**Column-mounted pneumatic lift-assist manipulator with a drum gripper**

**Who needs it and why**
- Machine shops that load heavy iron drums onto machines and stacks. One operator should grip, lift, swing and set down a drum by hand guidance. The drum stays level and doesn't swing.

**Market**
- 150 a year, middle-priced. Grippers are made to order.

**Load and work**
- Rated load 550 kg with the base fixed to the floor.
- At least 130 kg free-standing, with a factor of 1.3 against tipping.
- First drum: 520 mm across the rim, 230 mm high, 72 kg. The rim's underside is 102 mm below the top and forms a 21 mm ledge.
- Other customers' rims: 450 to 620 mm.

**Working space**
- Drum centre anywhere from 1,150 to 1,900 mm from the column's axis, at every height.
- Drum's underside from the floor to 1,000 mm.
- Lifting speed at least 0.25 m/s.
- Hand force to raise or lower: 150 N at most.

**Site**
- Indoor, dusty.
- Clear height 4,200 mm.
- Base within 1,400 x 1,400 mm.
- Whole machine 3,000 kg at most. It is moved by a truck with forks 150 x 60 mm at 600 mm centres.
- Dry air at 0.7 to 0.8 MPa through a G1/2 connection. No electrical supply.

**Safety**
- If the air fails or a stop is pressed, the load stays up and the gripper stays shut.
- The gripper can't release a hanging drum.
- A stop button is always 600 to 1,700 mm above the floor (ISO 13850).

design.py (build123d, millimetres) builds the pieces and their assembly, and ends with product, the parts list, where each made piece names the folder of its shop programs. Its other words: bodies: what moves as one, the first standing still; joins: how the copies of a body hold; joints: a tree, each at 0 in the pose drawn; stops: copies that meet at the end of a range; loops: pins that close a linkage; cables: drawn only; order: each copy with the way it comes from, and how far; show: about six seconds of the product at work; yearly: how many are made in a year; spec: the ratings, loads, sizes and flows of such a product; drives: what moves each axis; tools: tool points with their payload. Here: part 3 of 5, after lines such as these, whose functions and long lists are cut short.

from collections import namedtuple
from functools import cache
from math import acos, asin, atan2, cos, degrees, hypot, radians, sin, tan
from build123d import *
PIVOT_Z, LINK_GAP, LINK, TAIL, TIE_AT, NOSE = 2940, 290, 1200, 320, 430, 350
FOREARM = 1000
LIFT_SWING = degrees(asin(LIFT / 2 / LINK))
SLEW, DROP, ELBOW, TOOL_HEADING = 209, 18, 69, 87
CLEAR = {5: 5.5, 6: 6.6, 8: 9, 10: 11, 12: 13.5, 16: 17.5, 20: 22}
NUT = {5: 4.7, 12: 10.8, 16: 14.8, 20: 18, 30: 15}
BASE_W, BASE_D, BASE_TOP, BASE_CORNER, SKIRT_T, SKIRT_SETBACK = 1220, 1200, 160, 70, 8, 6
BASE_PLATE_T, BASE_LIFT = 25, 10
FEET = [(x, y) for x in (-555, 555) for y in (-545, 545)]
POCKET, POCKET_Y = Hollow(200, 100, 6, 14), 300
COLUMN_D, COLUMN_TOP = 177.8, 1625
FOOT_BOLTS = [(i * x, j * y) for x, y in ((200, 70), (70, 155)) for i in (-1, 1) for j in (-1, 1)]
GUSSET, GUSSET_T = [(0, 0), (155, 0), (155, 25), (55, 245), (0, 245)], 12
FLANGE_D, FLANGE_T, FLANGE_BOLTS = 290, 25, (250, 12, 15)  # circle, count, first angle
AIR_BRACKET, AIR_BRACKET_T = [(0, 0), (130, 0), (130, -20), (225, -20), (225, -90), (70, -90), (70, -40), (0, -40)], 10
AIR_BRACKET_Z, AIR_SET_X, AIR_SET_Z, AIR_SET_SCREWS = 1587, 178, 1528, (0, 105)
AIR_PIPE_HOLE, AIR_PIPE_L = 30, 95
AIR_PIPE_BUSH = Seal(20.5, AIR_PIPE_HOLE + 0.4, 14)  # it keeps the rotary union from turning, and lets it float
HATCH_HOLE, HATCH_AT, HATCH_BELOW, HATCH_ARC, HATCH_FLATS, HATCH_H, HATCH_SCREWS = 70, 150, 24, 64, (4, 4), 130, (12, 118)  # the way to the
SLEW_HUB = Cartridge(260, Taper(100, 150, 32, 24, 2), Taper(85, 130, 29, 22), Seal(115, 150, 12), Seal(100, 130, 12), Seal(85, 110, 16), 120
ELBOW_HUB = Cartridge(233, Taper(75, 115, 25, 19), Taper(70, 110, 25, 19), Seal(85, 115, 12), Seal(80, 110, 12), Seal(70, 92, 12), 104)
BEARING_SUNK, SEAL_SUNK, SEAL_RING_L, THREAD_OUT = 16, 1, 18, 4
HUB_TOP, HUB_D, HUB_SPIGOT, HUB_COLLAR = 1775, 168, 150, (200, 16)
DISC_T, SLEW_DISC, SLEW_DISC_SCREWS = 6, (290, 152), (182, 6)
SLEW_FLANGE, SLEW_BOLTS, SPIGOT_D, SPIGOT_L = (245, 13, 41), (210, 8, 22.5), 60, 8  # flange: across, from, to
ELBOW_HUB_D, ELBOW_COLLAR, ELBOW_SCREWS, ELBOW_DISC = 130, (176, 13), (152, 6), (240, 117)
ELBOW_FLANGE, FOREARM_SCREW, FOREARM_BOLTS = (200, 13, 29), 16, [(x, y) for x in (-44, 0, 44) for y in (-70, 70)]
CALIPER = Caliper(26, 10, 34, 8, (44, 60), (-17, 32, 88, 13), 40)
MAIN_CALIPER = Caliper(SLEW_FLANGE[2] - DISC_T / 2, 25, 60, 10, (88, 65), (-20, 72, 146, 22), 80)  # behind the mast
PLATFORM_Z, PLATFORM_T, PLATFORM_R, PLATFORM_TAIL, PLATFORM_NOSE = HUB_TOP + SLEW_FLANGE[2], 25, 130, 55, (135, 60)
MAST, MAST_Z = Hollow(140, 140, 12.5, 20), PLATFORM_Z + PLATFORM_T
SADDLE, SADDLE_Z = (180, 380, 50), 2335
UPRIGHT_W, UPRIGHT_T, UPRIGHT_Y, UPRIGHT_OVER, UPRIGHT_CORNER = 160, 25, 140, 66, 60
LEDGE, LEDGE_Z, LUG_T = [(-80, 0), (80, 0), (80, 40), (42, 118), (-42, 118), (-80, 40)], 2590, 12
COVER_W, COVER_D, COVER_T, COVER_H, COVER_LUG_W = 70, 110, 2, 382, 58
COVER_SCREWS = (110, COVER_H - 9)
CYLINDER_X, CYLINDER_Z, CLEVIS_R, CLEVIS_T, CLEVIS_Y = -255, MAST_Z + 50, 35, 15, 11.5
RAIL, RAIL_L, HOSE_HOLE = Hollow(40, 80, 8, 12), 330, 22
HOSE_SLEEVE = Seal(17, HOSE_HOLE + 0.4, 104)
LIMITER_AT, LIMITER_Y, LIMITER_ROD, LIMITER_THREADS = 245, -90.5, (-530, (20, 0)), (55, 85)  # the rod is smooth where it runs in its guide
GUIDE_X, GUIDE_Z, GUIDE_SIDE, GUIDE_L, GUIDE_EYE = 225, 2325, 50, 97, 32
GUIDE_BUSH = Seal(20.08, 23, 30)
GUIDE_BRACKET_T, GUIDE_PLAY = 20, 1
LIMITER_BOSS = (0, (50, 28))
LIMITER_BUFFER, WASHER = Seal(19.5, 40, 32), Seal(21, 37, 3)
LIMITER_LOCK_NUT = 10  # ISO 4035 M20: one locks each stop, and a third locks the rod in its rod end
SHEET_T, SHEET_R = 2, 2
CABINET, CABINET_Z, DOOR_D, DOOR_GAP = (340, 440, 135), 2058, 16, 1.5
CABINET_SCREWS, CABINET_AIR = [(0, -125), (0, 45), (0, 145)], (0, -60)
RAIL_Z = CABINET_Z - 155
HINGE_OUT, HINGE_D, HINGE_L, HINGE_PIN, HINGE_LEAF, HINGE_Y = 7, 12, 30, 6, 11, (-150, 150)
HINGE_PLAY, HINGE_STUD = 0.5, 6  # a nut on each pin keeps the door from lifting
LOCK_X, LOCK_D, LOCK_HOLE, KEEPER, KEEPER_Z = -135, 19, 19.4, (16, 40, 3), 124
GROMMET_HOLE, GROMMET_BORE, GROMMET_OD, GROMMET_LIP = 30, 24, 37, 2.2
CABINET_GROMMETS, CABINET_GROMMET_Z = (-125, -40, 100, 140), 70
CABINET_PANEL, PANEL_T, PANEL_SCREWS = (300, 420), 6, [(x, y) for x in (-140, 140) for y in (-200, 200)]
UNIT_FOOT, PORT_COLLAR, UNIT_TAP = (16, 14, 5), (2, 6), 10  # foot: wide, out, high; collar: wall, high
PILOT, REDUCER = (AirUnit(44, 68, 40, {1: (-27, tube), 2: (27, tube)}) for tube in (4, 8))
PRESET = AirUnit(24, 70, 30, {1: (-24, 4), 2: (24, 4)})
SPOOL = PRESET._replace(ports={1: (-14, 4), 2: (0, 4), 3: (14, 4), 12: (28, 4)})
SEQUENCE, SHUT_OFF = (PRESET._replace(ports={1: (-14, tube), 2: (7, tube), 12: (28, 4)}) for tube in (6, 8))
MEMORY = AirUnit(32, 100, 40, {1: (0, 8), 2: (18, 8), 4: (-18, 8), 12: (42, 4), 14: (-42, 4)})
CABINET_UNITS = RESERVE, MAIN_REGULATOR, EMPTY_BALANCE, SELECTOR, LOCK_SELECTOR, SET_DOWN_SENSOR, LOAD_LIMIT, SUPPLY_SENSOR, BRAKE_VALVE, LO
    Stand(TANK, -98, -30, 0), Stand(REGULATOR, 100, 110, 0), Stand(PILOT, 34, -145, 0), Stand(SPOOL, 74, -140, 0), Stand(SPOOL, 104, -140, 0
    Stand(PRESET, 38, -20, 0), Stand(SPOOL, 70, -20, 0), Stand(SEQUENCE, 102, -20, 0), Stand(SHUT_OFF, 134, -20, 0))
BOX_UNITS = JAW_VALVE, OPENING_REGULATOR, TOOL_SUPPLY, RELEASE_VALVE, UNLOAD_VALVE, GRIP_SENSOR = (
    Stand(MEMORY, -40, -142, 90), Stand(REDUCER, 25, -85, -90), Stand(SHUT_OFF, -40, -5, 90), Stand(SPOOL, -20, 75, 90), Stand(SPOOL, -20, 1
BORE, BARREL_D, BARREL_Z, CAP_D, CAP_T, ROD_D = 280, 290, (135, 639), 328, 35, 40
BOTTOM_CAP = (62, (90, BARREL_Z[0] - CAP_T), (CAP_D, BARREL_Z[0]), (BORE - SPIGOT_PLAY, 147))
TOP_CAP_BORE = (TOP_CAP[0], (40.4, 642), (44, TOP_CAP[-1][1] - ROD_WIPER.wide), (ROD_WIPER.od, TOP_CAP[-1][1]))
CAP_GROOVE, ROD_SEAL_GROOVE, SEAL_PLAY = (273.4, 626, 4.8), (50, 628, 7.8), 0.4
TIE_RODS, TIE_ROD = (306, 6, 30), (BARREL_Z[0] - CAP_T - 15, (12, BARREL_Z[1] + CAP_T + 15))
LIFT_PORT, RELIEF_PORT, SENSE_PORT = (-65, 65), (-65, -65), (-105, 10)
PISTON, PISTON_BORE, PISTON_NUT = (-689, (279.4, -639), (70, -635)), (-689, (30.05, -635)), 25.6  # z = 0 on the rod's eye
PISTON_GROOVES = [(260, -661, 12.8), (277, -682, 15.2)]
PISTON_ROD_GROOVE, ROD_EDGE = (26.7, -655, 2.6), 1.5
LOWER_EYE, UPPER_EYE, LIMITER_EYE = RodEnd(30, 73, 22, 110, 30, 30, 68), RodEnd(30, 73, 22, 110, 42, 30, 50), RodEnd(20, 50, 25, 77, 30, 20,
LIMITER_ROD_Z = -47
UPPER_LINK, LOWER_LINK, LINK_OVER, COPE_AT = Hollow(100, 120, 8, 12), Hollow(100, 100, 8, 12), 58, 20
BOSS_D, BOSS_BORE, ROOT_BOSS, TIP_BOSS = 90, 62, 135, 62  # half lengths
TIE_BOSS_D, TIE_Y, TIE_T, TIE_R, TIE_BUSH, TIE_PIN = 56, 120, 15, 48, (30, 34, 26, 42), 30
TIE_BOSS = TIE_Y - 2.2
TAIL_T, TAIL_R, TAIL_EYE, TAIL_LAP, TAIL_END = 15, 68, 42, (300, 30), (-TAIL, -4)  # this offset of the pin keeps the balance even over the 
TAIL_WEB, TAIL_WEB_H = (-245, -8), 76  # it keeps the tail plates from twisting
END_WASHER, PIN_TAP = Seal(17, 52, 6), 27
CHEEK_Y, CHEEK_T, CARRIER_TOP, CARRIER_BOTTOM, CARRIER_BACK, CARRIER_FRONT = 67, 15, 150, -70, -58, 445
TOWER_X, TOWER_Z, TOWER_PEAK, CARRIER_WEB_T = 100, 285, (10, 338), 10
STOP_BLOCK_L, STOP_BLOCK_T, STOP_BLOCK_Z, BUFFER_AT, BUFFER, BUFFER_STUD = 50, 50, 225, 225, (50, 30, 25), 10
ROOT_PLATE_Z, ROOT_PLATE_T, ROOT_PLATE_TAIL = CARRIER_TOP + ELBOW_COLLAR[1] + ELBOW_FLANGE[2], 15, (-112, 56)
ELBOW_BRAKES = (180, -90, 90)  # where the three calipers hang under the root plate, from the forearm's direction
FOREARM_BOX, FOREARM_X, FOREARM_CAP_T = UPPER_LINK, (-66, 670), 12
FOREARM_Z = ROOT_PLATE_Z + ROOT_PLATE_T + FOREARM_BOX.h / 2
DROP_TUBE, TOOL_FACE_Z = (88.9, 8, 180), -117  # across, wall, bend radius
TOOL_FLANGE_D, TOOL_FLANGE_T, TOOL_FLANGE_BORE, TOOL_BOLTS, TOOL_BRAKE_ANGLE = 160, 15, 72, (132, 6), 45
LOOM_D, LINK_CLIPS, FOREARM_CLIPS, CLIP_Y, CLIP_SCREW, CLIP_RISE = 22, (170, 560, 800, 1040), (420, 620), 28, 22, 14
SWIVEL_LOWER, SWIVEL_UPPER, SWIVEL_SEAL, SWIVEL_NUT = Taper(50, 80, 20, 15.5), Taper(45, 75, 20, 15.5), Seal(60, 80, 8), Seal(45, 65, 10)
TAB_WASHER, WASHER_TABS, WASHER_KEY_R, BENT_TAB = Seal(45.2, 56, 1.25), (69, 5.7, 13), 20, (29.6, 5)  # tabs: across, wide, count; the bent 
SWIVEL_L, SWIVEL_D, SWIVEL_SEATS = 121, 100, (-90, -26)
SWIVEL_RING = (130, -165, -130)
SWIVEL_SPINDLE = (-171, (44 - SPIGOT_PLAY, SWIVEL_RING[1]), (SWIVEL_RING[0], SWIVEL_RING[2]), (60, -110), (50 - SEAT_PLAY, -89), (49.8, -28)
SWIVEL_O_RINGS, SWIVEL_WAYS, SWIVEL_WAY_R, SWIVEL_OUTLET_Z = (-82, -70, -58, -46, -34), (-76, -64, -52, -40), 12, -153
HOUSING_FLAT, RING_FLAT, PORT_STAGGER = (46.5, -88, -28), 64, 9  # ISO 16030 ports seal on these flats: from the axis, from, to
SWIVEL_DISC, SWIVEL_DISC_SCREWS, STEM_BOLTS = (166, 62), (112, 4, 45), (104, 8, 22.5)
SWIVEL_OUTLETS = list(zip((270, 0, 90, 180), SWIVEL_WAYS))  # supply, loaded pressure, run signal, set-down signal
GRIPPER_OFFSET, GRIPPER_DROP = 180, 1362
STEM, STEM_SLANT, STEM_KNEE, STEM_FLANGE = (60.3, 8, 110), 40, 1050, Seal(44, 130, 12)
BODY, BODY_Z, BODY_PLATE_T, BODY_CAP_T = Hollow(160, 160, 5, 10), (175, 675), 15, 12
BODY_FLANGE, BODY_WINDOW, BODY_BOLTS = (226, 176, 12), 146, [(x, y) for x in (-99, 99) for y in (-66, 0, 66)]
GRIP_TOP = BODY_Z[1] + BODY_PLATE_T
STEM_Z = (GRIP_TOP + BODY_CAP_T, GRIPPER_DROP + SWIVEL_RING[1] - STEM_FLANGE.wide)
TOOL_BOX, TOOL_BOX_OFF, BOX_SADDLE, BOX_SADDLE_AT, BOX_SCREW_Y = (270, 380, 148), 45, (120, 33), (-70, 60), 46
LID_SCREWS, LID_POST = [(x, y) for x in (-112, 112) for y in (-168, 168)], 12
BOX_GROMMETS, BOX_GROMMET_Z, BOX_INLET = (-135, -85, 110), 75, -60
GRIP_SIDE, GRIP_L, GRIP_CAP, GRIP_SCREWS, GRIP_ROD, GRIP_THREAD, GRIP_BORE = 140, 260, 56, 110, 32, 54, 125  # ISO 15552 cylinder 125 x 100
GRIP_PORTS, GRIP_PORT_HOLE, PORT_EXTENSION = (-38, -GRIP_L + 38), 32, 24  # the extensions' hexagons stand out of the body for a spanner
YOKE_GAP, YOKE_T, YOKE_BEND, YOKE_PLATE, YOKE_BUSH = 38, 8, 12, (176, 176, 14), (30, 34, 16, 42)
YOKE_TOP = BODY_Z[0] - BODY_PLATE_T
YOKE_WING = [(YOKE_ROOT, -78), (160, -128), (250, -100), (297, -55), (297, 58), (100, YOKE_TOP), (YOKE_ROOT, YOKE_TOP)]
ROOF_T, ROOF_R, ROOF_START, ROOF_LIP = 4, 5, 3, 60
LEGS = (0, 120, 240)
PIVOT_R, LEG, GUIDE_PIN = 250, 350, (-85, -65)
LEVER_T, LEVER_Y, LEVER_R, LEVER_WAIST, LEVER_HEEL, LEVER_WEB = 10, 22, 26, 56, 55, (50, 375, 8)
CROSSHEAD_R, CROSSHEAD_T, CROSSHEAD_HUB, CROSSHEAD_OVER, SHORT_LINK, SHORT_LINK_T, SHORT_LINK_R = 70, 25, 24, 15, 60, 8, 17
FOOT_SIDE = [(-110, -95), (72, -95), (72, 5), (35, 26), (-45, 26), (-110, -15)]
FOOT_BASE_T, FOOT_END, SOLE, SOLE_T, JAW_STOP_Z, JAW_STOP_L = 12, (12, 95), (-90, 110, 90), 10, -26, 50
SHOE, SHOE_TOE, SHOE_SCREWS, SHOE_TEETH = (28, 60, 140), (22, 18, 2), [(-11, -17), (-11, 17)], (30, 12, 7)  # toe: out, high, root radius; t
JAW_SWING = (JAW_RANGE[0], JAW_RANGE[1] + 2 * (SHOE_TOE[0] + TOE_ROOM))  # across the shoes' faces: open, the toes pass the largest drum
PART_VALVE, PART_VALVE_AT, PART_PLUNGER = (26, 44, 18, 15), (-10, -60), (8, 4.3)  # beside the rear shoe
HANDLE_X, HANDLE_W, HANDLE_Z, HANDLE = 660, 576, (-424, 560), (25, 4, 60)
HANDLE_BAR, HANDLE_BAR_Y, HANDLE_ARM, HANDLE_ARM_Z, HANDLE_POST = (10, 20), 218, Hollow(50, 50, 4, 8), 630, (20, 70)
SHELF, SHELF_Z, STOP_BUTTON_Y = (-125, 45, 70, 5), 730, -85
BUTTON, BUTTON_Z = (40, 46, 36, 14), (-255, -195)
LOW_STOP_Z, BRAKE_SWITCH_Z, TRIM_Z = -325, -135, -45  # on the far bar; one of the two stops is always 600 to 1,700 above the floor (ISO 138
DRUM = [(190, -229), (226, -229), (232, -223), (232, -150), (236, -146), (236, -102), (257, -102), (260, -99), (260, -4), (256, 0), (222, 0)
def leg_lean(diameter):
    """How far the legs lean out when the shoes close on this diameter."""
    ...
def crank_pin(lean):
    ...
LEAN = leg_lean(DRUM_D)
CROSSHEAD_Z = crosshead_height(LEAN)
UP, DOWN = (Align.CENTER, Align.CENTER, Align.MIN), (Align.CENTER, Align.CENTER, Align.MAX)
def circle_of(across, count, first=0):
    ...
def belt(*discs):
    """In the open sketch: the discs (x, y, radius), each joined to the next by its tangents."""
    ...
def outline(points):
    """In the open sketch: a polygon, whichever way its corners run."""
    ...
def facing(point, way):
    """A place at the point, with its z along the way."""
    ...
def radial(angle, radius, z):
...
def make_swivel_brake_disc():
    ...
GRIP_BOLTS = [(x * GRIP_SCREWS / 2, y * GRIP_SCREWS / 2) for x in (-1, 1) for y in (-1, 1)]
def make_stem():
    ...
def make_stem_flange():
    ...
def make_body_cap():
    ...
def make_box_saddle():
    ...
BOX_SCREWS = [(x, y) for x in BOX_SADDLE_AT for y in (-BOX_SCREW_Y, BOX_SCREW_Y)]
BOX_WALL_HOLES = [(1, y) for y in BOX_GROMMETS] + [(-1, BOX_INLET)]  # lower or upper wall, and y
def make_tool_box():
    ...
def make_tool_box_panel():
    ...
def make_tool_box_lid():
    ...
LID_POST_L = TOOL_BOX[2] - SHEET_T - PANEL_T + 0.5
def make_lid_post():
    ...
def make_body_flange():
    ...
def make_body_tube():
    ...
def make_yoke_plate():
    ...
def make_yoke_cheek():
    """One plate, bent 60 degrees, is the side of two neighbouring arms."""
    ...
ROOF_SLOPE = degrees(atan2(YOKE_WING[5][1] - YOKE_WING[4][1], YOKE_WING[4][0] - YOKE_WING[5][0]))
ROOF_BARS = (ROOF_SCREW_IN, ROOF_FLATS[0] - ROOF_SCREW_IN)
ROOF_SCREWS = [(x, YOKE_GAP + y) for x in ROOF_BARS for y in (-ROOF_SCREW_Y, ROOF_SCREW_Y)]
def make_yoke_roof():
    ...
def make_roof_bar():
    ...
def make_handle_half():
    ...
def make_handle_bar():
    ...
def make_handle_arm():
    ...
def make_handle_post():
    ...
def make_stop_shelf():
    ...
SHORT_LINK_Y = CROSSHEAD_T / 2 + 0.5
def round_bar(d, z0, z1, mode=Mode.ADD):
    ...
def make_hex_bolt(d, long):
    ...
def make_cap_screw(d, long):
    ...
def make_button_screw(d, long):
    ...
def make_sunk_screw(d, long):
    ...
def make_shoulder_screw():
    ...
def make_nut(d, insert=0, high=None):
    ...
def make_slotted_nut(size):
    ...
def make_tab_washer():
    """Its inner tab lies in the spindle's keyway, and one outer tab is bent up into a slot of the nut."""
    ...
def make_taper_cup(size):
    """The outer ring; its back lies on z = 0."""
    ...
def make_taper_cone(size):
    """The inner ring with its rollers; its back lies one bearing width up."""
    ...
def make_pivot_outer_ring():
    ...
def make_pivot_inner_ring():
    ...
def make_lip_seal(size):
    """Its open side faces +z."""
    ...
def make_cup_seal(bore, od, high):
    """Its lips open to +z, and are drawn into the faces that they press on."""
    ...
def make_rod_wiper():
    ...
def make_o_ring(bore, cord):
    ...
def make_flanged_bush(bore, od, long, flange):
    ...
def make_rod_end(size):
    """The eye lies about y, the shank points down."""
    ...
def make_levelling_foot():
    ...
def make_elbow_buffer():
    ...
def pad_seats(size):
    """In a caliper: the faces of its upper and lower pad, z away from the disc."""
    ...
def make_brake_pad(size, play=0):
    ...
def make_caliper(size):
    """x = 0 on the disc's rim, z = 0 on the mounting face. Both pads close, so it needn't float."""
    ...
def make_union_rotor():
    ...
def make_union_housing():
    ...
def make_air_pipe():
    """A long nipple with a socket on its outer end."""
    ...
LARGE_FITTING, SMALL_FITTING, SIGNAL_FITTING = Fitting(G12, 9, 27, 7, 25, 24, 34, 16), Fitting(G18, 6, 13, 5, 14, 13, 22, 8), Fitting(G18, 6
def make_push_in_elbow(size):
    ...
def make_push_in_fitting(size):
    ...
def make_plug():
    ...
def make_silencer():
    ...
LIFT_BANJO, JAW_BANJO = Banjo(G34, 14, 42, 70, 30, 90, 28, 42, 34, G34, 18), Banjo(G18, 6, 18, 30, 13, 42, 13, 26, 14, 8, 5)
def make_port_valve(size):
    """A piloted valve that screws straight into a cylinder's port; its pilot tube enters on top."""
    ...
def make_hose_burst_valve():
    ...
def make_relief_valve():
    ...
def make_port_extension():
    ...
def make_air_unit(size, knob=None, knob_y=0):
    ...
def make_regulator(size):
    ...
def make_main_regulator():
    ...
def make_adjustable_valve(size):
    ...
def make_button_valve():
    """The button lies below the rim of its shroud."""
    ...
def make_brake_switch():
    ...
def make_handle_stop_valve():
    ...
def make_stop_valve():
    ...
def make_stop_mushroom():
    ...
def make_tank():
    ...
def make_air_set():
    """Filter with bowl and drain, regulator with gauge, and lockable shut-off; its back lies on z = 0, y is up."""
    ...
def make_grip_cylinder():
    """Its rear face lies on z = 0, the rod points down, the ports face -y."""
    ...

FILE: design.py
def make_grip_cylinder_rod():
    """Its shoulder lies on z = 0."""
    return sleeve((-GRIP_THREAD, (27, 0), (GRIP_ROD, 218), (GRIP_BORE - 0.1, 266)), edge=0.5)


def make_hinge_half(way):
    """A weld-on hinge about z: the lower half (-1) has the pin, the upper (1) its bore."""
    with BuildPart() as part:
        with BuildSketch():
            Circle(HINGE_D / 2)
            outline([(-HINGE_OUT, -way * 1.5), (0, -way * 1.5), (3, -way * 4), (-HINGE_OUT + 2, -way * HINGE_LEAF), (-HINGE_OUT, -way * HINGE_LEAF)])
        extrude(amount=way * HINGE_L)
        if way < 0:
            round_bar(HINGE_PIN - 0.1, 0, HINGE_L + HINGE_PLAY)
            round_bar(5, 0, HINGE_L + HINGE_PLAY + HINGE_STUD)
        else:
            round_bar(HINGE_PIN, 0, HINGE_L, Mode.SUBTRACT)
    return part.part


LOCK_DEPTH = CABINET[2] + DOOR_GAP + DOOR_D - SHEET_T - KEEPER_Z


def make_lock_barrel():
    return sleeve((0.1 - LOCK_DEPTH, (LOCK_D, -3), (26, 0), (LOCK_D, 8)), plain(10, 0.1 - LOCK_DEPTH, 8), 0.3)


def make_lock_tongue():
    with BuildPart() as part:
        with BuildSketch(Plane.XY.offset(-LOCK_DEPTH)):
            belt((0, 0, 9), (-22, 0, 7))
        extrude(amount=-3)
        round_bar(9.9, -LOCK_DEPTH, 8.1)
        round_bar(16, 8.1, 11)
        with Locations((0, 0, 11)):
            Box(4, 15, 9, align=UP)
    return part.part


def make_grommet():
    """The sheet's outer face lies on z = 0."""
    with BuildPart() as part:
        with Locations((0, 0, GROMMET_LIP / 2), (0, 0, -SHEET_T - GROMMET_LIP / 2)):
            Cylinder(GROMMET_OD / 2, GROMMET_LIP)
        fillet(part.edges(), 0.4 * GROMMET_LIP)
        round_bar(GROMMET_HOLE, -SHEET_T, 0)
        Hole(GROMMET_BORE / 2)
        fillet(part.edges().filter_by(GeomType.CIRCLE).filter_by(lambda e: abs(2 * e.radius - GROMMET_BORE) < 0.01), 0.2 * GROMMET_LIP)
    return part.part


def make_hose_clip():
    """Its tab lies on z = 0, the hose runs along x."""
    with BuildPart() as part:
        with Locations(radial(0, 0, CLIP_RISE)):
            Cylinder(CLIP_RISE - 0.5, 15)
        Box(15, CLIP_SCREW + 8, 2, align=(Align.CENTER, Align.MIN, Align.MIN))
        with Locations(radial(0, 0, CLIP_RISE)):
            Hole(LOOM_D / 2 + 0.5)
        with Locations((0, CLIP_SCREW)):
            Hole(CLEAR[6] / 2)
    return part.part


# ================================================================ where the links stand
FLIP, ALONG_X, ALONG_Y, ON_EDGE = Rot(180, 0, 0), Rot(0, 90, 0), Rot(-90, 0, 0), Rot(90, 0, 0)


def link_point(along, drop=DROP, root=PIVOT_Z):
    """(x, z) in the head of a point on a link."""
    return along * cos(radians(drop)), root - along * sin(radians(drop))


def tail_point(drop):
    pin = Vector(TAIL_END).rotate(Axis.Z, -drop)
    return pin.X, PIVOT_Z + pin.Y


def aimed(start, target):
    """A place at start (x, z) whose z points at the target."""
    return Pos(start[0], 0, start[1]) * Rot(0, degrees(atan2(target[0] - start[0], target[1] - start[1])), 0)


def level(x, z):
    return Pos(x, 0, z)


def up(z):
    return Pos(0, 0, z)


def between(a, b):
    return hypot(a[0] - b[0], a[1] - b[1])


def cylinder_length(drop):
    return between((CYLINDER_X, CYLINDER_Z), tail_point(drop))


def pair(place, inner, t):
    """Two plates on edge, their inner faces this far to each side."""
    return [place * Pos(0, y, 0) * ON_EDGE for y in (inner + t, -inner)]


def ends(place, half):
    """Both ends of a pin along y, z outward."""
    return [place * Pos(0, half, 0) * ALONG_Y, place * Pos(0, -half, 0) * ON_EDGE]


def spread(place, points, turn=Location()):
    return [place * Pos(*p) * turn for p in points]


def at(places, piece):
    return [place * piece for place in places]


LOWER_Z = PIVOT_Z - LINK_GAP
HUB = up(HUB_TOP)
HEAD = Rot(0, 0, SLEW)
UPPER, LOWER = HEAD * up(PIVOT_Z) * Rot(0, DROP, 0), HEAD * up(LOWER_Z) * Rot(0, DROP, 0)
TIES = HEAD * level(*link_point(TIE_AT, root=LOWER_Z))
CARRIER = HEAD * level(*link_point(LINK, root=LOWER_Z))
CYLINDER = HEAD * aimed((CYLINDER_X, CYLINDER_Z), tail_point(DROP))
ROD = CYLINDER * up(cylinder_length(DROP))
GUIDE = HEAD * Pos(0, LIMITER_Y, 0) * aimed((GUIDE_X, GUIDE_Z), link_point(LIMITER_AT, root=LOWER_Z))
LIMITER_LOW, LIMITER_NOW, LIMITER_HIGH = (between((GUIDE_X, GUIDE_Z), link_point(LIMITER_AT, drop, LOWER_Z)) for drop in (LIFT_SWING, DROP, -LIFT_SWING))
LIMITER = GUIDE * up(LIMITER_NOW)
LIMITER_STOPS = [LIMITER * up(GUIDE_SIDE / 2 - LIMITER_LOW), LIMITER * up(-GUIDE_SIDE / 2 - LIMITER_HIGH) * FLIP]
LIMITER_NUTS = [s * up(LIMITER_BUFFER.wide + WASHER.wide) for s in LIMITER_STOPS]
CAB = HEAD * Plane((0, MAST.h / 2 + RAIL.h, CABINET_Z), x_dir=(-1, 0, 0), z_dir=(0, 1, 0)).location
HINGE = CAB * Pos(CABINET[0] / 2 + HINGE_OUT, 0, CABINET[2] + DOOR_GAP / 2) * ALONG_Y
LOCK = CAB * Pos(LOCK_X, 0, KEEPER_Z + LOCK_DEPTH)
COVERS = [HEAD * Rot(0, 0, a) * Pos(0, UPRIGHT_Y + UPRIGHT_T, LEDGE_Z + LUG_T + 1) for a in (0, 180)]
AIR_SET = Pos(AIR_SET_X, -AIR_BRACKET_T / 2, AIR_SET_Z) * ON_EDGE
AIR_PIPE = Pos(0, 15, AIR_PIPE_Z) * ALONG_Y
HATCH = radial(HATCH_AT, 0, HATCH_Z)
ELBOW_SEAT = CARRIER * Pos(NOSE, 0, CARRIER_TOP + ELBOW_COLLAR[1])
STOP_BLOCK = CARRIER * Pos(NOSE, 0, STOP_BLOCK_Z)
FORE = CARRIER * Pos(NOSE, 0, 0) * Rot(0, 0, ELBOW)
ELBOW_SHAFT = FORE * up(CARRIER_TOP + ELBOW_COLLAR[1])
SWIVEL = FORE * Pos(FOREARM, 0, TOOL_FACE_Z) * Rot(0, 0, TOOL_BRAKE_ANGLE)
TOOL = FORE * Pos(FOREARM, 0, TOOL_FACE_Z) * Rot(0, 0, TOOL_HEADING - SLEW - ELBOW)
GRIP = TOOL * Pos(-GRIPPER_OFFSET, 0, -GRIPPER_DROP)
SLANT = GRIP * level(GRIPPER_OFFSET, STEM_KNEE) * Rot(0, STEM_SLANT, 0) * up(-TOOL_BOX[0] / 2)
BOX = SLANT * Pos(TOOL_BOX_OFF, 0, 0) * ALONG_X
CAB_PANEL, TOOL_PANEL = CAB * up(SHEET_T), BOX * up(SHEET_T)
HANDLEBAR = GRIP * Pos(HANDLE_X, 0, 0)
HANDLE_UNITS = *BUTTONS, LOW_STOP, BRAKE_SWITCH = [HANDLEBAR * Pos(HANDLE_BAR[0] / 2, side * HANDLE_BAR_Y, z) * ALONG_X * Rot(0, 0, 90)
                                                   for side, heights in ((-1, BUTTON_Z), (1, (*BUTTON_Z, LOW_STOP_Z, BRAKE_SWITCH_Z))) for z in heights]
TRIM = HANDLEBAR * Pos(-HANDLE_BAR[0] / 2, HANDLE_BAR_Y, TRIM_Z) * Rot(0, -90, 0) * Rot(0, 0, 90)
PUSH = GRIP * up(CROSSHEAD_Z + CROSSHEAD_T / 2)
ARMS = [GRIP * Rot(0, 0, a) for a in LEGS]
ROOFS = [arm * level(*YOKE_WING[5]) * Rot(0, ROOF_SLOPE, 0) * Pos(ROOF_START, YOKE_GAP, 0) * FLIP for arm in ARMS]
LEVERS = [arm * level(PIVOT_R, 0) * Rot(0, -LEAN, 0) for arm in ARMS]
GUIDES = [arm * level(PIVOT_R + GUIDE_PIN[0], GUIDE_PIN[1]) * Rot(0, -LEAN, 0) for arm in ARMS]
JAWS = [lever * up(-LEG) * Rot(0, LEAN, 0) for lever in LEVERS]
LINKS = [arm * aimed(crank_pin(LEAN), (CROSSHEAD_R, CROSSHEAD_Z)) for arm in ARMS]
SOLE_Z = FOOT_SIDE[0][1] - FOOT_BASE_T - SOLE_T
RIM_PLAY = SHOE[2] - SHOE_TOE[1] + DRUM[6][1]
DRUM_Z = -LEG * cos(radians(LEAN)) + SOLE_Z - RIM_PLAY
PART_SENSOR = JAWS[0] * Pos(PART_VALVE_AT[0], SHOE[1] / 2, SOLE_Z + PART_VALVE_AT[1]) * ALONG_Y
WIDE_OPEN = radians(leg_lean(JAW_SWING[1]))
JAW_STOP_TIP = (LEVER_R + LEVER_WEB[2]) / cos(WIDE_OPEN) + (6 - JAW_STOP_Z) * tan(WIDE_OPEN)  # the lever's heel meets the screw here
CALIPERS = [HEAD * level(SLEW_DISC[0] / 2, PLATFORM_Z - POST.wide), FORE * Rot(0, 0, ELBOW_BRAKES[0]) * level(ELBOW_DISC[0] / 2, ROOT_PLATE_Z), SWIVEL * level(SWIVEL_DISC[0] / 2, -LONG_POST.wide),
            *[FORE * Rot(0, 0, a) * level(ELBOW_DISC[0] / 2, ROOT_PLATE_Z) for a in ELBOW_BRAKES[1:]]]
MAIN_BRAKE = HEAD * Rot(0, 0, -90) * level(SLEW_DISC[0] / 2, PLATFORM_Z)
PADS, MAIN_PADS = [place * seat for place in CALIPERS for seat in pad_seats(CALIPER)], [MAIN_BRAKE * seat for seat in pad_seats(MAIN_CALIPER)]
PIVOTS = [(HEAD * up(PIVOT_Z), ROOT_BOSS), (HEAD * up(LOWER_Z), ROOT_BOSS), (CARRIER * up(LINK_GAP), TIP_BOSS), (CARRIER, TIP_BOSS)]
PIN_ENDS = [end for place, (_, half) in [(PIVOTS[0][0], ROOT_PIN), (PIVOTS[1][0], ROOT_PIN), (PIVOTS[2][0], TIP_PIN), (CARRIER, TIP_PIN), (TIES * up(LINK_GAP), CROSS_PIN),
                                         (TIES, CROSS_PIN), (UPPER * level(*TAIL_END), TAIL_PIN), (HEAD * level(CYLINDER_X, CYLINDER_Z), FOOT_PIN)] for end in ends(place, half)]
LEG_PINS = [p for lever, guide, jaw in zip(LEVERS, GUIDES, JAWS) for p in (lever, jaw, guide, jaw * level(*GUIDE_PIN))]
SHORT_LINKS = [p for link in LINKS for p in pair(link, SHORT_LINK_Y, SHORT_LINK_T)]
CROSSHEAD_PINS = [link * up(SHORT_LINK) for link in LINKS]
CLIPS = [UPPER * Pos(x, CLIP_Y, -UPPER_LINK.h / 2) * FLIP for x in LINK_CLIPS] + [FORE * Pos(x, CLIP_Y, FOREARM_Z - FOREARM_BOX.h / 2) * FLIP for x in FOREARM_CLIPS]
SUPPLY_ELBOW = AIR_PIPE * up(AIR_PIPE_L) * Rot(0, 0, 25)
EXTENSIONS = [GRIP * radial(-90, GRIP_SIDE / 2, GRIP_TOP + z) for z in GRIP_PORTS]
OPENING_ELBOW, JAW_CHECK = (place * up(PORT_EXTENSION) * Rot(0, 0, turn) for place, turn in zip(EXTENSIONS, (30, 0)))
LIFT_LOCK, RELIEF, SENSE_ELBOW = (CYLINDER * Pos(*spot, BARREL_Z[1] + CAP_T) * Rot(0, 0, 90) for spot in (LIFT_PORT, RELIEF_PORT, SENSE_PORT))
FUSE = LIFT_LOCK * radial(0, LIFT_BANJO.reach, LIFT_BANJO.axis)
SWIVEL_FITTINGS = [SMALL_FITTING, SIGNAL_FITTING, SIGNAL_FITTING, SIGNAL_FITTING]
SWIVEL_INS, SWIVEL_OUTS = [SWIVEL * place * Rot(0, 0, 90) for place in SWIVEL_PORTS], [TOOL * radial(a, RING_FLAT, SWIVEL_OUTLET_Z) for a, _ in SWIVEL_OUTLETS]
SMALL_ELBOWS, SIGNAL_ELBOWS = [SWIVEL_INS[0], SWIVEL_OUTS[0], OPENING_ELBOW, SENSE_ELBOW], SWIVEL_INS[1:] + SWIVEL_OUTS[1:]
GROMMETS = [*[CAB * facing((x, CABINET[1] / 2, CABINET_GROMMET_Z), (0, 1, 0)) for x in CABINET_GROMMETS],
            *[BOX * facing((way * TOOL_BOX[0] / 2, y, BOX_GROMMET_Z), (way, 0, 0)) for way, y in BOX_WALL_HOLES]]


def mounted(unit):
    return (CAB_PANEL if unit in CABINET_UNITS else TOOL_PANEL) * standing(unit)


def upper_bearing(place, hub):
    return place * up(bearing_backs(hub)[1])


def lower_bearing(place, hub):
    return place * up(bearing_backs(hub)[0]) * FLIP


if __name__ == "__main__":
    assembly = Compound(children=[
        # base and column
        *at(spread(Location(), FEET), make_levelling_foot()),  # Levelling foot
        up(BASE_LIFT) * make_base_floor(),  # Base floor-1
        up(BASE_LIFT + BASE_PLATE_T) * make_ballast_slab(),  # Ballast slab-1
        up(BASE_TOP - BASE_PLATE_T) * make_base_deck(),  # Base deck-1
        *at([Rot(0, 0, a) * Pos(0, BASE_W / 2, BASE_LIFT + SKIRT_SETBACK) * ON_EDGE for a in (-90, 90)], make_base_skirt()),  # Base skirt
        *at([Plane((SKIRT_T - BASE_W / 2, y, BASE_TOP + POCKET.h / 2), x_dir=(0, 1, 0), z_dir=(1, 0, 0)).location for y in (-POCKET_Y, POCKET_Y)], make_fork_pocket()),  # Fork pocket
        up(BASE_TOP) * make_column_foot(),  # Column foot-1
        up(COLUMN_Z) * make_column_tube(),  # Column tube-1
        *at([Rot(0, 0, a) * Pos(COLUMN_D / 2, GUSSET_T / 2, COLUMN_Z) * ON_EDGE for a in (45, 135, 225, 315)], make_column_gusset()),  # Column gusset
        up(COLUMN_TOP - FLANGE_T) * make_column_flange(),  # Column flange-1
        Pos(COLUMN_D / 2, AIR_BRACKET_T / 2, AIR_BRACKET_Z) * ON_EDGE * make_air_set_bracket(),  # Air set bracket-1
        *at(spread(up(COLUMN_Z), FOOT_BOLTS), make_hex_bolt(20, 80)),  # Foot bolt
        AIR_SET * make_air_set(),  # Air set-1
        *at([AIR_SET * Pos(x, 0, -AIR_BRACKET_T) * FLIP for x in AIR_SET_SCREWS], make_button_screw(6, 20)),  # Air set screw
        HATCH * hatch_axis(HATCH_H / 2).inverse() * make_column_hatch(),  # Column hatch-1
        *at([HATCH * level(y - HATCH_H / 2, COLUMN_D / 2 + SHEET_T) for y in HATCH_SCREWS], make_button_screw(6, 12)),  # Hatch screw
        # slew
        HUB * make_slew_hub(),  # Slew hub-1
        up(COLUMN_TOP) * make_hub_flange(),  # Hub flange-1
        *at(spread(up(COLUMN_TOP + FLANGE_T), circle_of(*FLANGE_BOLTS)), make_hex_bolt(16, 50)),  # Flange bolt
        upper_bearing(HUB, SLEW_HUB) * make_taper_cup(SLEW_HUB.upper),  # Slew upper bearing cup-1
        upper_bearing(HUB, SLEW_HUB) * make_taper_cone(SLEW_HUB.upper),  # Slew upper bearing cone-1
        lower_bearing(HUB, SLEW_HUB) * make_taper_cup(SLEW_HUB.lower),  # Slew lower bearing cup-1
        lower_bearing(HUB, SLEW_HUB) * make_taper_cone(SLEW_HUB.lower),  # Slew lower bearing cone-1
        HUB * up(-SEAL_SUNK) * FLIP * make_lip_seal(SLEW_HUB.upper_seal),  # Slew upper seal-1
        HUB * up(SEAL_SUNK - SLEW_HUB.long) * make_lip_seal(SLEW_HUB.lower_seal),  # Slew lower seal-1
        HEAD * HUB * make_slew_spindle(),  # Slew spindle-1
        HUB * up(BEARING_SUNK - SLEW_HUB.long - SEAL_RING_L) * make_slew_seal_ring(),  # Slew seal ring-1
        HUB * up(spindle_end(SLEW_HUB) + THREAD_OUT) * make_slotted_nut(SLEW_HUB.nut),  # Slew lock nut-1
        HUB * up(spindle_end(SLEW_HUB)) * make_union_rotor(),  # Rotary union rotor-1
        HUB * up(spindle_end(SLEW_HUB)) * make_union_housing(),  # Rotary union housing-1
        AIR_PIPE * make_air_pipe(),  # Air pipe-1
        radial(90, COLUMN_D / 2 - AIR_PIPE_BUSH.wide, AIR_PIPE_Z) * ring(*AIR_PIPE_BUSH),  # Air pipe bush-1
        HUB * up(SLEW_SPINDLE[-1][1]) * make_push_in_fitting(LARGE_FITTING),  # Spindle fitting-1
        HUB * make_slew_brake_disc(),  # Slew brake disc-1
        *at(spread(HUB * up(DISC_T), circle_of(*SLEW_DISC_SCREWS)), make_button_screw(8, 20)),  # Slew disc screw
        *at(CALIPERS, make_caliper(CALIPER)),  # Brake caliper
        *at(PADS, make_brake_pad(CALIPER)),  # Brake pad
        MAIN_BRAKE * make_caliper(MAIN_CALIPER),  # Main brake caliper-1
        *at(MAIN_PADS, make_brake_pad(MAIN_CALIPER)),  # Main brake pad
        *at(spread(MAIN_BRAKE * up(PLATFORM_T), caliper_screws(0, size=MAIN_CALIPER)), make_cap_screw(10, 40)),  # Main caliper screw
        *at(spread(CALIPERS[0], caliper_screws(0)), make_short_caliper_post()),  # Short caliper post
        *at(spread(CALIPERS[0] * up(POST.wide + PLATFORM_T), caliper_screws(0)), make_cap_screw(8, 50)),  # Slew caliper screw
        # head
        HEAD * up(PLATFORM_Z) * make_platform(),  # Platform-1
        *at(spread(HEAD * up(MAST_Z), circle_of(*SLEW_BOLTS)), make_cap_screw(16, 50)),  # Platform screw

        HEAD * up(MAST_Z) * make_mast(),  # Mast-1
        *at(pair(HEAD * level(CYLINDER_X, CYLINDER_Z), CLEVIS_Y, CLEVIS_T), make_cylinder_lug()),  # Cylinder lug
        HEAD * Pos(0, SADDLE[1] / 2, SADDLE_Z + SADDLE[2] / 2) * ON_EDGE * make_saddle(),  # Saddle-1
        *at(pair(HEAD * up(PIVOT_Z), UPRIGHT_Y, UPRIGHT_T), make_upright()),  # Upright
        *at([c * up(-LUG_T - 1) for c in COVERS], make_cover_ledge()),  # Cover ledge
        *at([c * up(z - LUG_T / 2) for c in COVERS for z in COVER_SCREWS], make_cover_lug()),  # Cover lug
        *at([c * Plane((-COVER_W / 2, 1, 0), x_dir=(0, 1, 0), z_dir=(1, 0, 0)).location for c in COVERS], make_pivot_cover()),  # Pivot cover
        *at([c * Pos(COVER_W / 2 - COVER_T, (COVER_D - COVER_T + 1) / 2, COVER_H / 2) * ALONG_X for c in COVERS], make_cover_side()),  # Cover side
        *at([c * Pos(0, COVER_D, z) * ALONG_Y for c in COVERS for z in COVER_SCREWS], make_button_screw(6, 12)),  # Cover screw
        *at(pair(HEAD * Pos(GUIDE_X, LIMITER_Y, GUIDE_Z), GUIDE_L / 2 + GUIDE_PLAY, GUIDE_BRACKET_T), make_limiter_bracket()),  # Limiter bracket
        HEAD * Pos(0, MAST.h / 2 + RAIL.h / 2, RAIL_Z) * make_cabinet_rail(),  # Cabinet rail-1
        # cabinet and air units
        CAB * make_cabinet(),  # Cabinet-1
        CAB_PANEL * make_cabinet_panel(),  # Cabinet panel-1
        *at(spread(CAB, PANEL_SCREWS, FLIP), make_button_screw(5, 8)),  # Panel screw
        *at(spread(CAB_PANEL * up(PANEL_T), CABINET_SCREWS), make_button_screw(8, 16)),  # Cabinet screw
        CAB * Pos(SHEET_T + KEEPER[0] / 2 - CABINET[0] / 2, 0, KEEPER_Z) * make_lock_keeper(),  # Lock keeper-1
        CAB * up(CABINET[2] + DOOR_GAP + DOOR_D) * FLIP * make_cabinet_door(),  # Cabinet door-1
        *at([HINGE * up(y) for y in HINGE_Y], make_hinge_half(-1)),  # Hinge pin half
        *at([HINGE * up(y) for y in HINGE_Y], make_hinge_half(1)),  # Hinge socket half
        *at([HINGE * up(y + HINGE_L + HINGE_PLAY) for y in HINGE_Y], make_nut(5)),  # Hinge nut
        LOCK * make_lock_barrel(),  # Lock barrel-1
        LOCK * make_lock_tongue(),  # Lock tongue-1
        LOCK * up(SHEET_T) * ring(LOCK_D, 28, 5),  # Lock bezel-1
        mounted(RESERVE) * make_tank(),  # Reserve tank-1
        mounted(MAIN_REGULATOR) * make_main_regulator(),  # Main regulator-1
        *at([mounted(EMPTY_BALANCE), TRIM], make_regulator(PILOT)),  # Pilot regulator
        mounted(LOAD_LIMIT) * make_air_unit(PRESET),  # Load limiter-1
        *at(map(mounted, (SELECTOR, LOCK_SELECTOR, RELEASE_VALVE, UNLOAD_VALVE)), make_air_unit(SPOOL)),  # Spool valve
        *at(map(mounted, (SUPPLY_SENSOR, SET_DOWN_SENSOR, GRIP_SENSOR)), make_adjustable_valve(SPOOL)),  # Sensing valve
        mounted(BRAKE_VALVE) * make_adjustable_valve(SEQUENCE),  # Sequence valve-1
        mounted(LOWERING_VALVE) * make_adjustable_valve(SHUT_OFF),  # Lowering valve-1
        mounted(TOOL_SUPPLY) * make_air_unit(SHUT_OFF),  # Tool supply valve-1
        mounted(JAW_VALVE) * make_air_unit(MEMORY),  # Memory valve-1
        mounted(OPENING_REGULATOR) * make_regulator(REDUCER),  # Opening regulator-1
        *at(spread(CAB_PANEL * up(PANEL_T + UNIT_FOOT[2]), CABINET_UNIT_SCREWS), make_button_screw(5, 10)),  # Cabinet unit screw
        *at(GROMMETS, make_grommet()),  # Grommet
        CAB_PANEL * Pos(*CABINET_AIR, PANEL_T + 1) * FLIP * ring(*HOSE_SLEEVE),  # Hose sleeve-1
        SUPPLY_ELBOW * make_push_in_elbow(LARGE_FITTING),  # Large elbow fitting-1
        *at(SMALL_ELBOWS, make_push_in_elbow(SMALL_FITTING)),  # Small elbow fitting
        *at(SIGNAL_ELBOWS, make_push_in_elbow(SIGNAL_FITTING)),  # Signal elbow fitting
        *at(CLIPS, make_hose_clip()),  # Hose clip
        *at([c * Pos(0, CLIP_SCREW, 2) for c in CLIPS], make_button_screw(6, 12)),  # Clip screw
        # parallelogram
        UPPER * make_upper_link(),  # Upper link-1
        LOWER * make_lower_link(),  # Lower link-1
        *at(pair(UPPER, UPPER_LINK.w / 2, TAIL_T), make_tail_plate()),  # Tail plate
        *at(ends(UPPER * level(*TAIL_END), 0), make_tail_boss()),  # Tail boss
        UPPER * level(*TAIL_WEB) * ALONG_X * make_tail_web(),  # Tail web-1
        *at([link * ALONG_Y for link in (UPPER, LOWER)], make_root_boss()),  # Root boss
        *at([link * level(LINK, 0) * ALONG_Y for link in (UPPER, LOWER)], make_tip_boss()),  # Tip boss
        *at([link * level(TIE_AT, 0) * ALONG_Y for link in (UPPER, LOWER)], make_tie_boss()),  # Tie boss
        *at([e for link in (UPPER, LOWER) for e in ends(link * level(TIE_AT, 0), TIE_BOSS)], make_flanged_bush(*TIE_BUSH)),  # Tie bush
        *at([e for place, half in PIVOTS for e in ends(place, half)], make_pivot_outer_ring()),  # Pivot bearing outer ring
        *at([e for place, half in PIVOTS for e in ends(place, half)], make_pivot_inner_ring()),  # Pivot bearing inner ring
        *at([e for place, half in PIVOTS for e in ends(place, half + 0.5)], make_pivot_spacer()),  # Pivot spacer
        *at([place * ALONG_Y for place, _ in PIVOTS[:2]], make_root_distance_tube()),  # Root distance tube
        *at([place * ALONG_Y for place, _ in PIVOTS[2:]], make_tip_distance_tube()),  # Tip distance tube
        *at([place * ALONG_Y for place, _ in PIVOTS[:2]], make_root_pin()),  # Root pin
        *at([place * ALONG_Y for place, _ in PIVOTS[2:]], make_tip_pin()),  # Tip pin
        *at([TIES * up(z) * ALONG_Y for z in (LINK_GAP, 0)], make_tie_pin()),  # Tie pin
        UPPER * level(*TAIL_END) * ALONG_Y * make_tail_pin(),  # Tail pin-1
        HEAD * level(CYLINDER_X, CYLINDER_Z) * ALONG_Y * make_cylinder_pin(),  # Cylinder pin-1
        *at(PIN_ENDS, make_end_washer()),  # End washer
        *at([e * up(END_WASHER.wide) for e in PIN_ENDS], make_hex_bolt(16, 30)),  # Pin bolt
        *at(pair(TIES, TIE_Y, TIE_T), make_tie_plate()),  # Tie plate
        # lift limiter
        LOWER * Pos(LIMITER_AT, -LOWER_LINK.w / 2, 0) * ON_EDGE * make_limiter_boss(),  # Limiter boss-1
        GUIDE * ALONG_Y * make_limiter_guide(),  # Limiter guide-1
        GUIDE * up(-GUIDE_BUSH.wide / 2) * ring(*GUIDE_BUSH),  # Limiter bush-1
        *at([*ends(GUIDE, GUIDE_L / 2), LOWER * Pos(LIMITER_AT, -LOWER_LINK.w / 2 - LIMITER_BOSS[1][1], 0) * ON_EDGE], make_shoulder_screw()),  # Shoulder screw
        LIMITER * make_rod_end(LIMITER_EYE),  # Limiter rod end-1
        LIMITER * up(LIMITER_ROD_Z) * make_limiter_rod(),  # Limiter rod-1
        *at(LIMITER_STOPS, ring(*LIMITER_BUFFER)),  # Lift buffer
        *at([s * up(LIMITER_BUFFER.wide) for s in LIMITER_STOPS], ring(*WASHER)),  # Limiter washer
        *at(LIMITER_NUTS, make_nut(20)),  # Limiter nut
        *at([*[nut * up(NUT[20]) for nut in LIMITER_NUTS], LIMITER * up(-LIMITER_EYE.long - LIMITER_LOCK_NUT)], make_nut(20, high=LIMITER_LOCK_NUT)),  # Limiter lock nut
        # lift cylinder
        CYLINDER * FLIP * make_rod_end(LOWER_EYE),  # Lower rod end-1
        *at([CYLINDER * up(BOTTOM_CAP[0] - NUT[30]), ROD * up(-UPPER_EYE.long - NUT[30])], make_nut(30)),  # Cylinder lock nut
        CYLINDER * make_bottom_cap(),  # Bottom cap-1
        CYLINDER * up(BARREL_Z[0]) * make_lift_barrel(),  # Lift barrel-1
        CYLINDER * make_top_cap(),  # Top cap-1
        CYLINDER * up(CAP_GROOVE[1] + CAP_GROOVE[2] / 2) * make_o_ring(272, 4),  # Cap O ring-1
        CYLINDER * up(ROD_SEAL_GROOVE[1] + ROD_SEAL_GROOVE[2] - SEAL_PLAY) * FLIP * make_cup_seal(ROD_D, ROD_SEAL_GROOVE[0], 7),  # Rod seal-1
        CYLINDER * up(TOP_CAP_BORE[1][1]) * ring(ROD_D, TOP_CAP_BORE[2][0], 40),  # Rod bush-1
        CYLINDER * up(TOP_CAP_BORE[2][1]) * make_rod_wiper(),  # Rod wiper-1
        *at(spread(CYLINDER, circle_of(*TIE_RODS)), make_tie_rod()),  # Tie rod
        *at([p for z in (BARREL_Z[1] + CAP_T, BARREL_Z[0] - CAP_T - NUT[12]) for p in spread(CYLINDER * up(z), circle_of(*TIE_RODS))], make_nut(12)),  # Tie rod nut
        LIFT_LOCK * make_port_valve(LIFT_BANJO),  # Lift lock valve-1
        FUSE * make_hose_burst_valve(),  # Hose burst valve-1
        RELIEF * make_relief_valve(),  # Relief valve-1
        CYLINDER * Pos(*LIFT_PORT, BARREL_Z[0] - CAP_T) * FLIP * make_silencer(),  # Silencer-1
        ROD * make_piston_rod(),  # Piston rod-1
        ROD * make_piston(),  # Piston-1
        ROD * up(PISTON[0] - PISTON_NUT) * make_nut(30, high=PISTON_NUT),  # Piston nut-1
        ROD * up(PISTON_ROD_GROOVE[1] + PISTON_ROD_GROOVE[2] / 2) * make_o_ring(26, 2),  # Piston O ring-1
        ROD * up(PISTON_GROOVES[0][1] + SEAL_PLAY) * make_cup_seal(PISTON_GROOVES[0][0], BORE, 12),  # Piston seal-1
        ROD * up(PISTON_GROOVES[1][1] + 0.1) * ring(PISTON_GROOVES[1][0], BORE - 0.06, 15),  # Piston guide strip-1
        ROD * make_rod_end(UPPER_EYE),  # Upper rod end-1
        # carrier and elbow
        *at(pair(CARRIER, CHEEK_Y, CHEEK_T), make_carrier_cheek()),  # Carrier cheek
        CARRIER * level(NOSE, CARRIER_ROOM[1]) * make_carrier_deck(),  # Carrier deck-1
        CARRIER * level(NOSE, CARRIER_BOTTOM) * make_carrier_floor(),  # Carrier floor-1
        CARRIER * level(CARRIER_FRONT - 2 * CARRIER_WEB_T, sum(CARRIER_ROOM) / 2) * ALONG_X * make_carrier_front(),  # Carrier front-1
        CARRIER * level(TOWER_X - CARRIER_WEB_T, (TOWER_Z + CARRIER_ROOM[1]) / 2) * ALONG_X * make_carrier_web(),  # Carrier web-1
        STOP_BLOCK * make_stop_block(),  # Stop block-1
        *at([STOP_BLOCK * buffer_seat(BUFFER_AT, side) for side in (-1, 1)], make_elbow_buffer()),  # Elbow buffer
        ELBOW_SEAT * make_elbow_hub(),  # Elbow hub-1
        ELBOW_SEAT * make_elbow_brake_disc(),  # Elbow brake disc-1
        *at(spread(ELBOW_SEAT * up(DISC_T), circle_of(*ELBOW_SCREWS)), make_button_screw(10, 35)),  # Elbow hub screw
        upper_bearing(ELBOW_SEAT, ELBOW_HUB) * make_taper_cup(ELBOW_HUB.upper),  # Elbow upper bearing cup-1
        upper_bearing(ELBOW_SEAT, ELBOW_HUB) * make_taper_cone(ELBOW_HUB.upper),  # Elbow upper bearing cone-1
        lower_bearing(ELBOW_SEAT, ELBOW_HUB) * make_taper_cup(ELBOW_HUB.lower),  # Elbow lower bearing cup-1
        lower_bearing(ELBOW_SEAT, ELBOW_HUB) * make_taper_cone(ELBOW_HUB.lower),  # Elbow lower bearing cone-1
        ELBOW_SEAT * up(-SEAL_SUNK) * FLIP * make_lip_seal(ELBOW_HUB.upper_seal),  # Elbow upper seal-1
        ELBOW_SEAT * up(SEAL_SUNK - ELBOW_HUB.long) * make_lip_seal(ELBOW_HUB.lower_seal),  # Elbow lower seal-1
        ELBOW_SHAFT * make_elbow_spindle(),  # Elbow spindle-1
        ELBOW_SHAFT * up(BEARING_SUNK - ELBOW_HUB.long - SEAL_RING_L) * make_elbow_seal_ring(),  # Elbow seal ring-1
        ELBOW_SHAFT * up(spindle_end(ELBOW_HUB) + THREAD_OUT) * make_slotted_nut(ELBOW_HUB.nut),  # Elbow lock nut-1
        # forearm
        FORE * up(ROOT_PLATE_Z) * make_forearm_root_plate(),  # Forearm root plate-1
        *at(spread(FORE * up(ROOT_PLATE_Z + ROOT_PLATE_T), FOREARM_BOLTS), make_cap_screw(FOREARM_SCREW, 30)),  # Forearm screw
        *at([s for c in (CALIPERS[1], *CALIPERS[3:]) for s in spread(c * up(ROOT_PLATE_T), caliper_screws(0))], make_cap_screw(8, 30)),  # Elbow caliper screw
        FORE * up(FOREARM_Z) * make_forearm_box(),  # Forearm box-1
        *at([FORE * level(x, FOREARM_Z) * ALONG_X for x in (FOREARM_X[0] - FOREARM_CAP_T, FOREARM_X[1])], make_forearm_cap()),  # Forearm cap
        FORE * make_drop_tube(),  # Drop tube-1
        SWIVEL * make_tool_flange(),  # Tool flange-1
        # swivel
        SWIVEL * make_swivel_housing(),  # Swivel housing-1
        *at(spread(SWIVEL * up(TOOL_FLANGE_T), circle_of(*TOOL_BOLTS)), make_cap_screw(12, 30)),  # Tool flange screw
        *at(spread(CALIPERS[2], caliper_screws(0)), make_long_caliper_post()),  # Long caliper post
        *at(spread(CALIPERS[2] * up(LONG_POST.wide + TOOL_FLANGE_T), caliper_screws(0)), make_cap_screw(8, 130)),  # Swivel caliper screw
        SWIVEL * up(SWIVEL_SEATS[0]) * FLIP * make_taper_cup(SWIVEL_LOWER),  # Swivel lower bearing cup-1
        SWIVEL * up(SWIVEL_SEATS[0]) * FLIP * make_taper_cone(SWIVEL_LOWER),  # Swivel lower bearing cone-1
        SWIVEL * up(SWIVEL_SEATS[1]) * make_taper_cup(SWIVEL_UPPER),  # Swivel upper bearing cup-1
        SWIVEL * up(SWIVEL_SEATS[1]) * make_taper_cone(SWIVEL_UPPER),  # Swivel upper bearing cone-1
        SWIVEL * up(SEAL_SUNK - SWIVEL_L) * make_lip_seal(SWIVEL_SEAL),  # Swivel seal-1
        TOOL * make_swivel_spindle(),  # Swivel spindle-1
        *at([TOOL * up(z) for z in SWIVEL_O_RINGS], make_o_ring(45, 2.5)),  # Swivel O ring
        TOOL * up(SWIVEL_SEATS[1] + SWIVEL_UPPER.wide) * make_tab_washer(),  # Swivel tab washer-1
        TOOL * up(SWIVEL_SEATS[1] + SWIVEL_UPPER.wide + TAB_WASHER.wide) * make_slotted_nut(SWIVEL_NUT),  # Swivel lock nut-1
        *at([TOOL * Rot(0, 0, a) * level(SWIVEL_WAY_R, SWIVEL_SPINDLE[0]) * FLIP for a, _ in SWIVEL_OUTLETS], make_plug()),  # Swivel plug
        TOOL * up(SWIVEL_RING[2]) * make_swivel_brake_disc(),  # Swivel brake disc-1
        *at(spread(TOOL * up(SWIVEL_RING[2] + DISC_T), SWIVEL_DISC_HOLES), make_sunk_screw(6, 16)),  # Swivel disc screw
        # gripper frame
        GRIP * level(GRIPPER_OFFSET, STEM_Z[1]) * make_stem_flange(),  # Stem flange-1
        *at(spread(GRIP * level(GRIPPER_OFFSET, STEM_Z[1]), circle_of(*STEM_BOLTS), FLIP), make_cap_screw(10, 30)),  # Stem screw
        GRIP * make_stem(),  # Stem-1
        GRIP * up(GRIP_TOP) * make_body_cap(),  # Body cap-1
        *at(spread(GRIP * up(STEM_Z[0]), BODY_BOLTS), make_cap_screw(10, 25)),  # Body screw
        *at([SLANT * up(-x - LUG_T / 2) for x in BOX_SADDLE_AT], make_box_saddle()),  # Box saddle
        BOX * make_tool_box(),  # Tool box-1
        TOOL_PANEL * make_tool_box_panel(),  # Tool box panel-1
        *at(spread(TOOL_PANEL * up(PANEL_T), BOX_SCREWS), make_button_screw(6, 16)),  # Box screw
        *at(spread(TOOL_PANEL * up(PANEL_T + UNIT_FOOT[2]), BOX_UNIT_SCREWS), make_button_screw(5, 10)),  # Box unit screw
        *at(spread(TOOL_PANEL * up(PANEL_T), LID_SCREWS), make_lid_post()),  # Lid post
        *at(spread(BOX, LID_SCREWS, FLIP), make_button_screw(6, 16)),  # Lid post screw
        TOOL_PANEL * up(PANEL_T + LID_POST_L) * make_tool_box_lid(),  # Tool box lid-1
        *at(spread(TOOL_PANEL * up(PANEL_T + LID_POST_L + SHEET_T), LID_SCREWS), make_button_screw(6, 12)),  # Lid screw
        GRIP * up(BODY_Z[1]) * make_body_flange(),  # Body flange-1
        GRIP * up(BODY_Z[0]) * make_body_tube(),  # Body tube-1
        GRIP * up(YOKE_TOP) * make_yoke_plate(),  # Yoke plate-1
        GRIP * up(BODY_Z[0]) * make_flanged_bush(*YOKE_BUSH),  # Push rod bush-1
        *at([arm * Pos(0, -YOKE_GAP, 0) * ON_EDGE for arm in ARMS], make_yoke_cheek()),  # Yoke cheek
        *at([roof * Pos(x, YOKE_GAP, ROOF_T) for roof in ROOFS for x in ROOF_BARS], make_roof_bar()),  # Roof bar
        *at(ROOFS, make_yoke_roof()),  # Yoke roof
        *at([p for roof in ROOFS for p in spread(roof, ROOF_SCREWS, FLIP)], make_button_screw(6, 12)),  # Roof screw
        GRIP * level(BODY.w / 2, HANDLE_ARM_Z) * ALONG_X * make_handle_arm(),  # Handle arm-1
        HANDLEBAR * up(HANDLE_Z[1] + HANDLE[0] / 2) * make_handle_post(),  # Handle post-1
        *at([HANDLEBAR * Rot(0, 0, a) for a in (-90, 90)], make_handle_half()),  # Handle half
        *at([HANDLEBAR * Pos(0, y, 0) for y in (-HANDLE_BAR_Y, HANDLE_BAR_Y)], make_handle_bar()),  # Handle bar
        HANDLEBAR * up(SHELF_Z) * Rot(0, 0, 90) * make_stop_shelf(),  # Stop shelf-1
        HANDLEBAR * Pos(0, STOP_BUTTON_Y, SHELF_Z) * make_stop_valve(),  # Stop valve-1
        LOW_STOP * make_handle_stop_valve(),  # Handle stop valve-1
        *at([HANDLEBAR * Pos(0, STOP_BUTTON_Y, SHELF_Z + SHELF[3]), LOW_STOP * up(BUTTON[2])], make_stop_mushroom()),  # Emergency stop button
        BRAKE_SWITCH * make_brake_switch(),  # Parking valve-1
        *at(spread(TRIM * up(UNIT_FOOT[2]), foot_holes(PILOT)), make_button_screw(5, 12)),  # Trim screw
        *at(BUTTONS, make_button_valve()),  # Button valve
        *at([b * Pos(0, way * BUTTON[3], -HANDLE_BAR[0]) * FLIP for b in HANDLE_UNITS for way in (-1, 1)], make_button_screw(6, 20)),  # Button screw
        # jaws
        GRIP * up(GRIP_TOP) * make_grip_cylinder(),  # Grip cylinder-1
        *at(spread(GRIP * up(STEM_Z[0]), GRIP_BOLTS), make_cap_screw(12, 30)),  # Grip cylinder screw
        *at(EXTENSIONS, make_port_extension()),  # Port extension
        JAW_CHECK * make_port_valve(JAW_BANJO),  # Jaw check valve-1
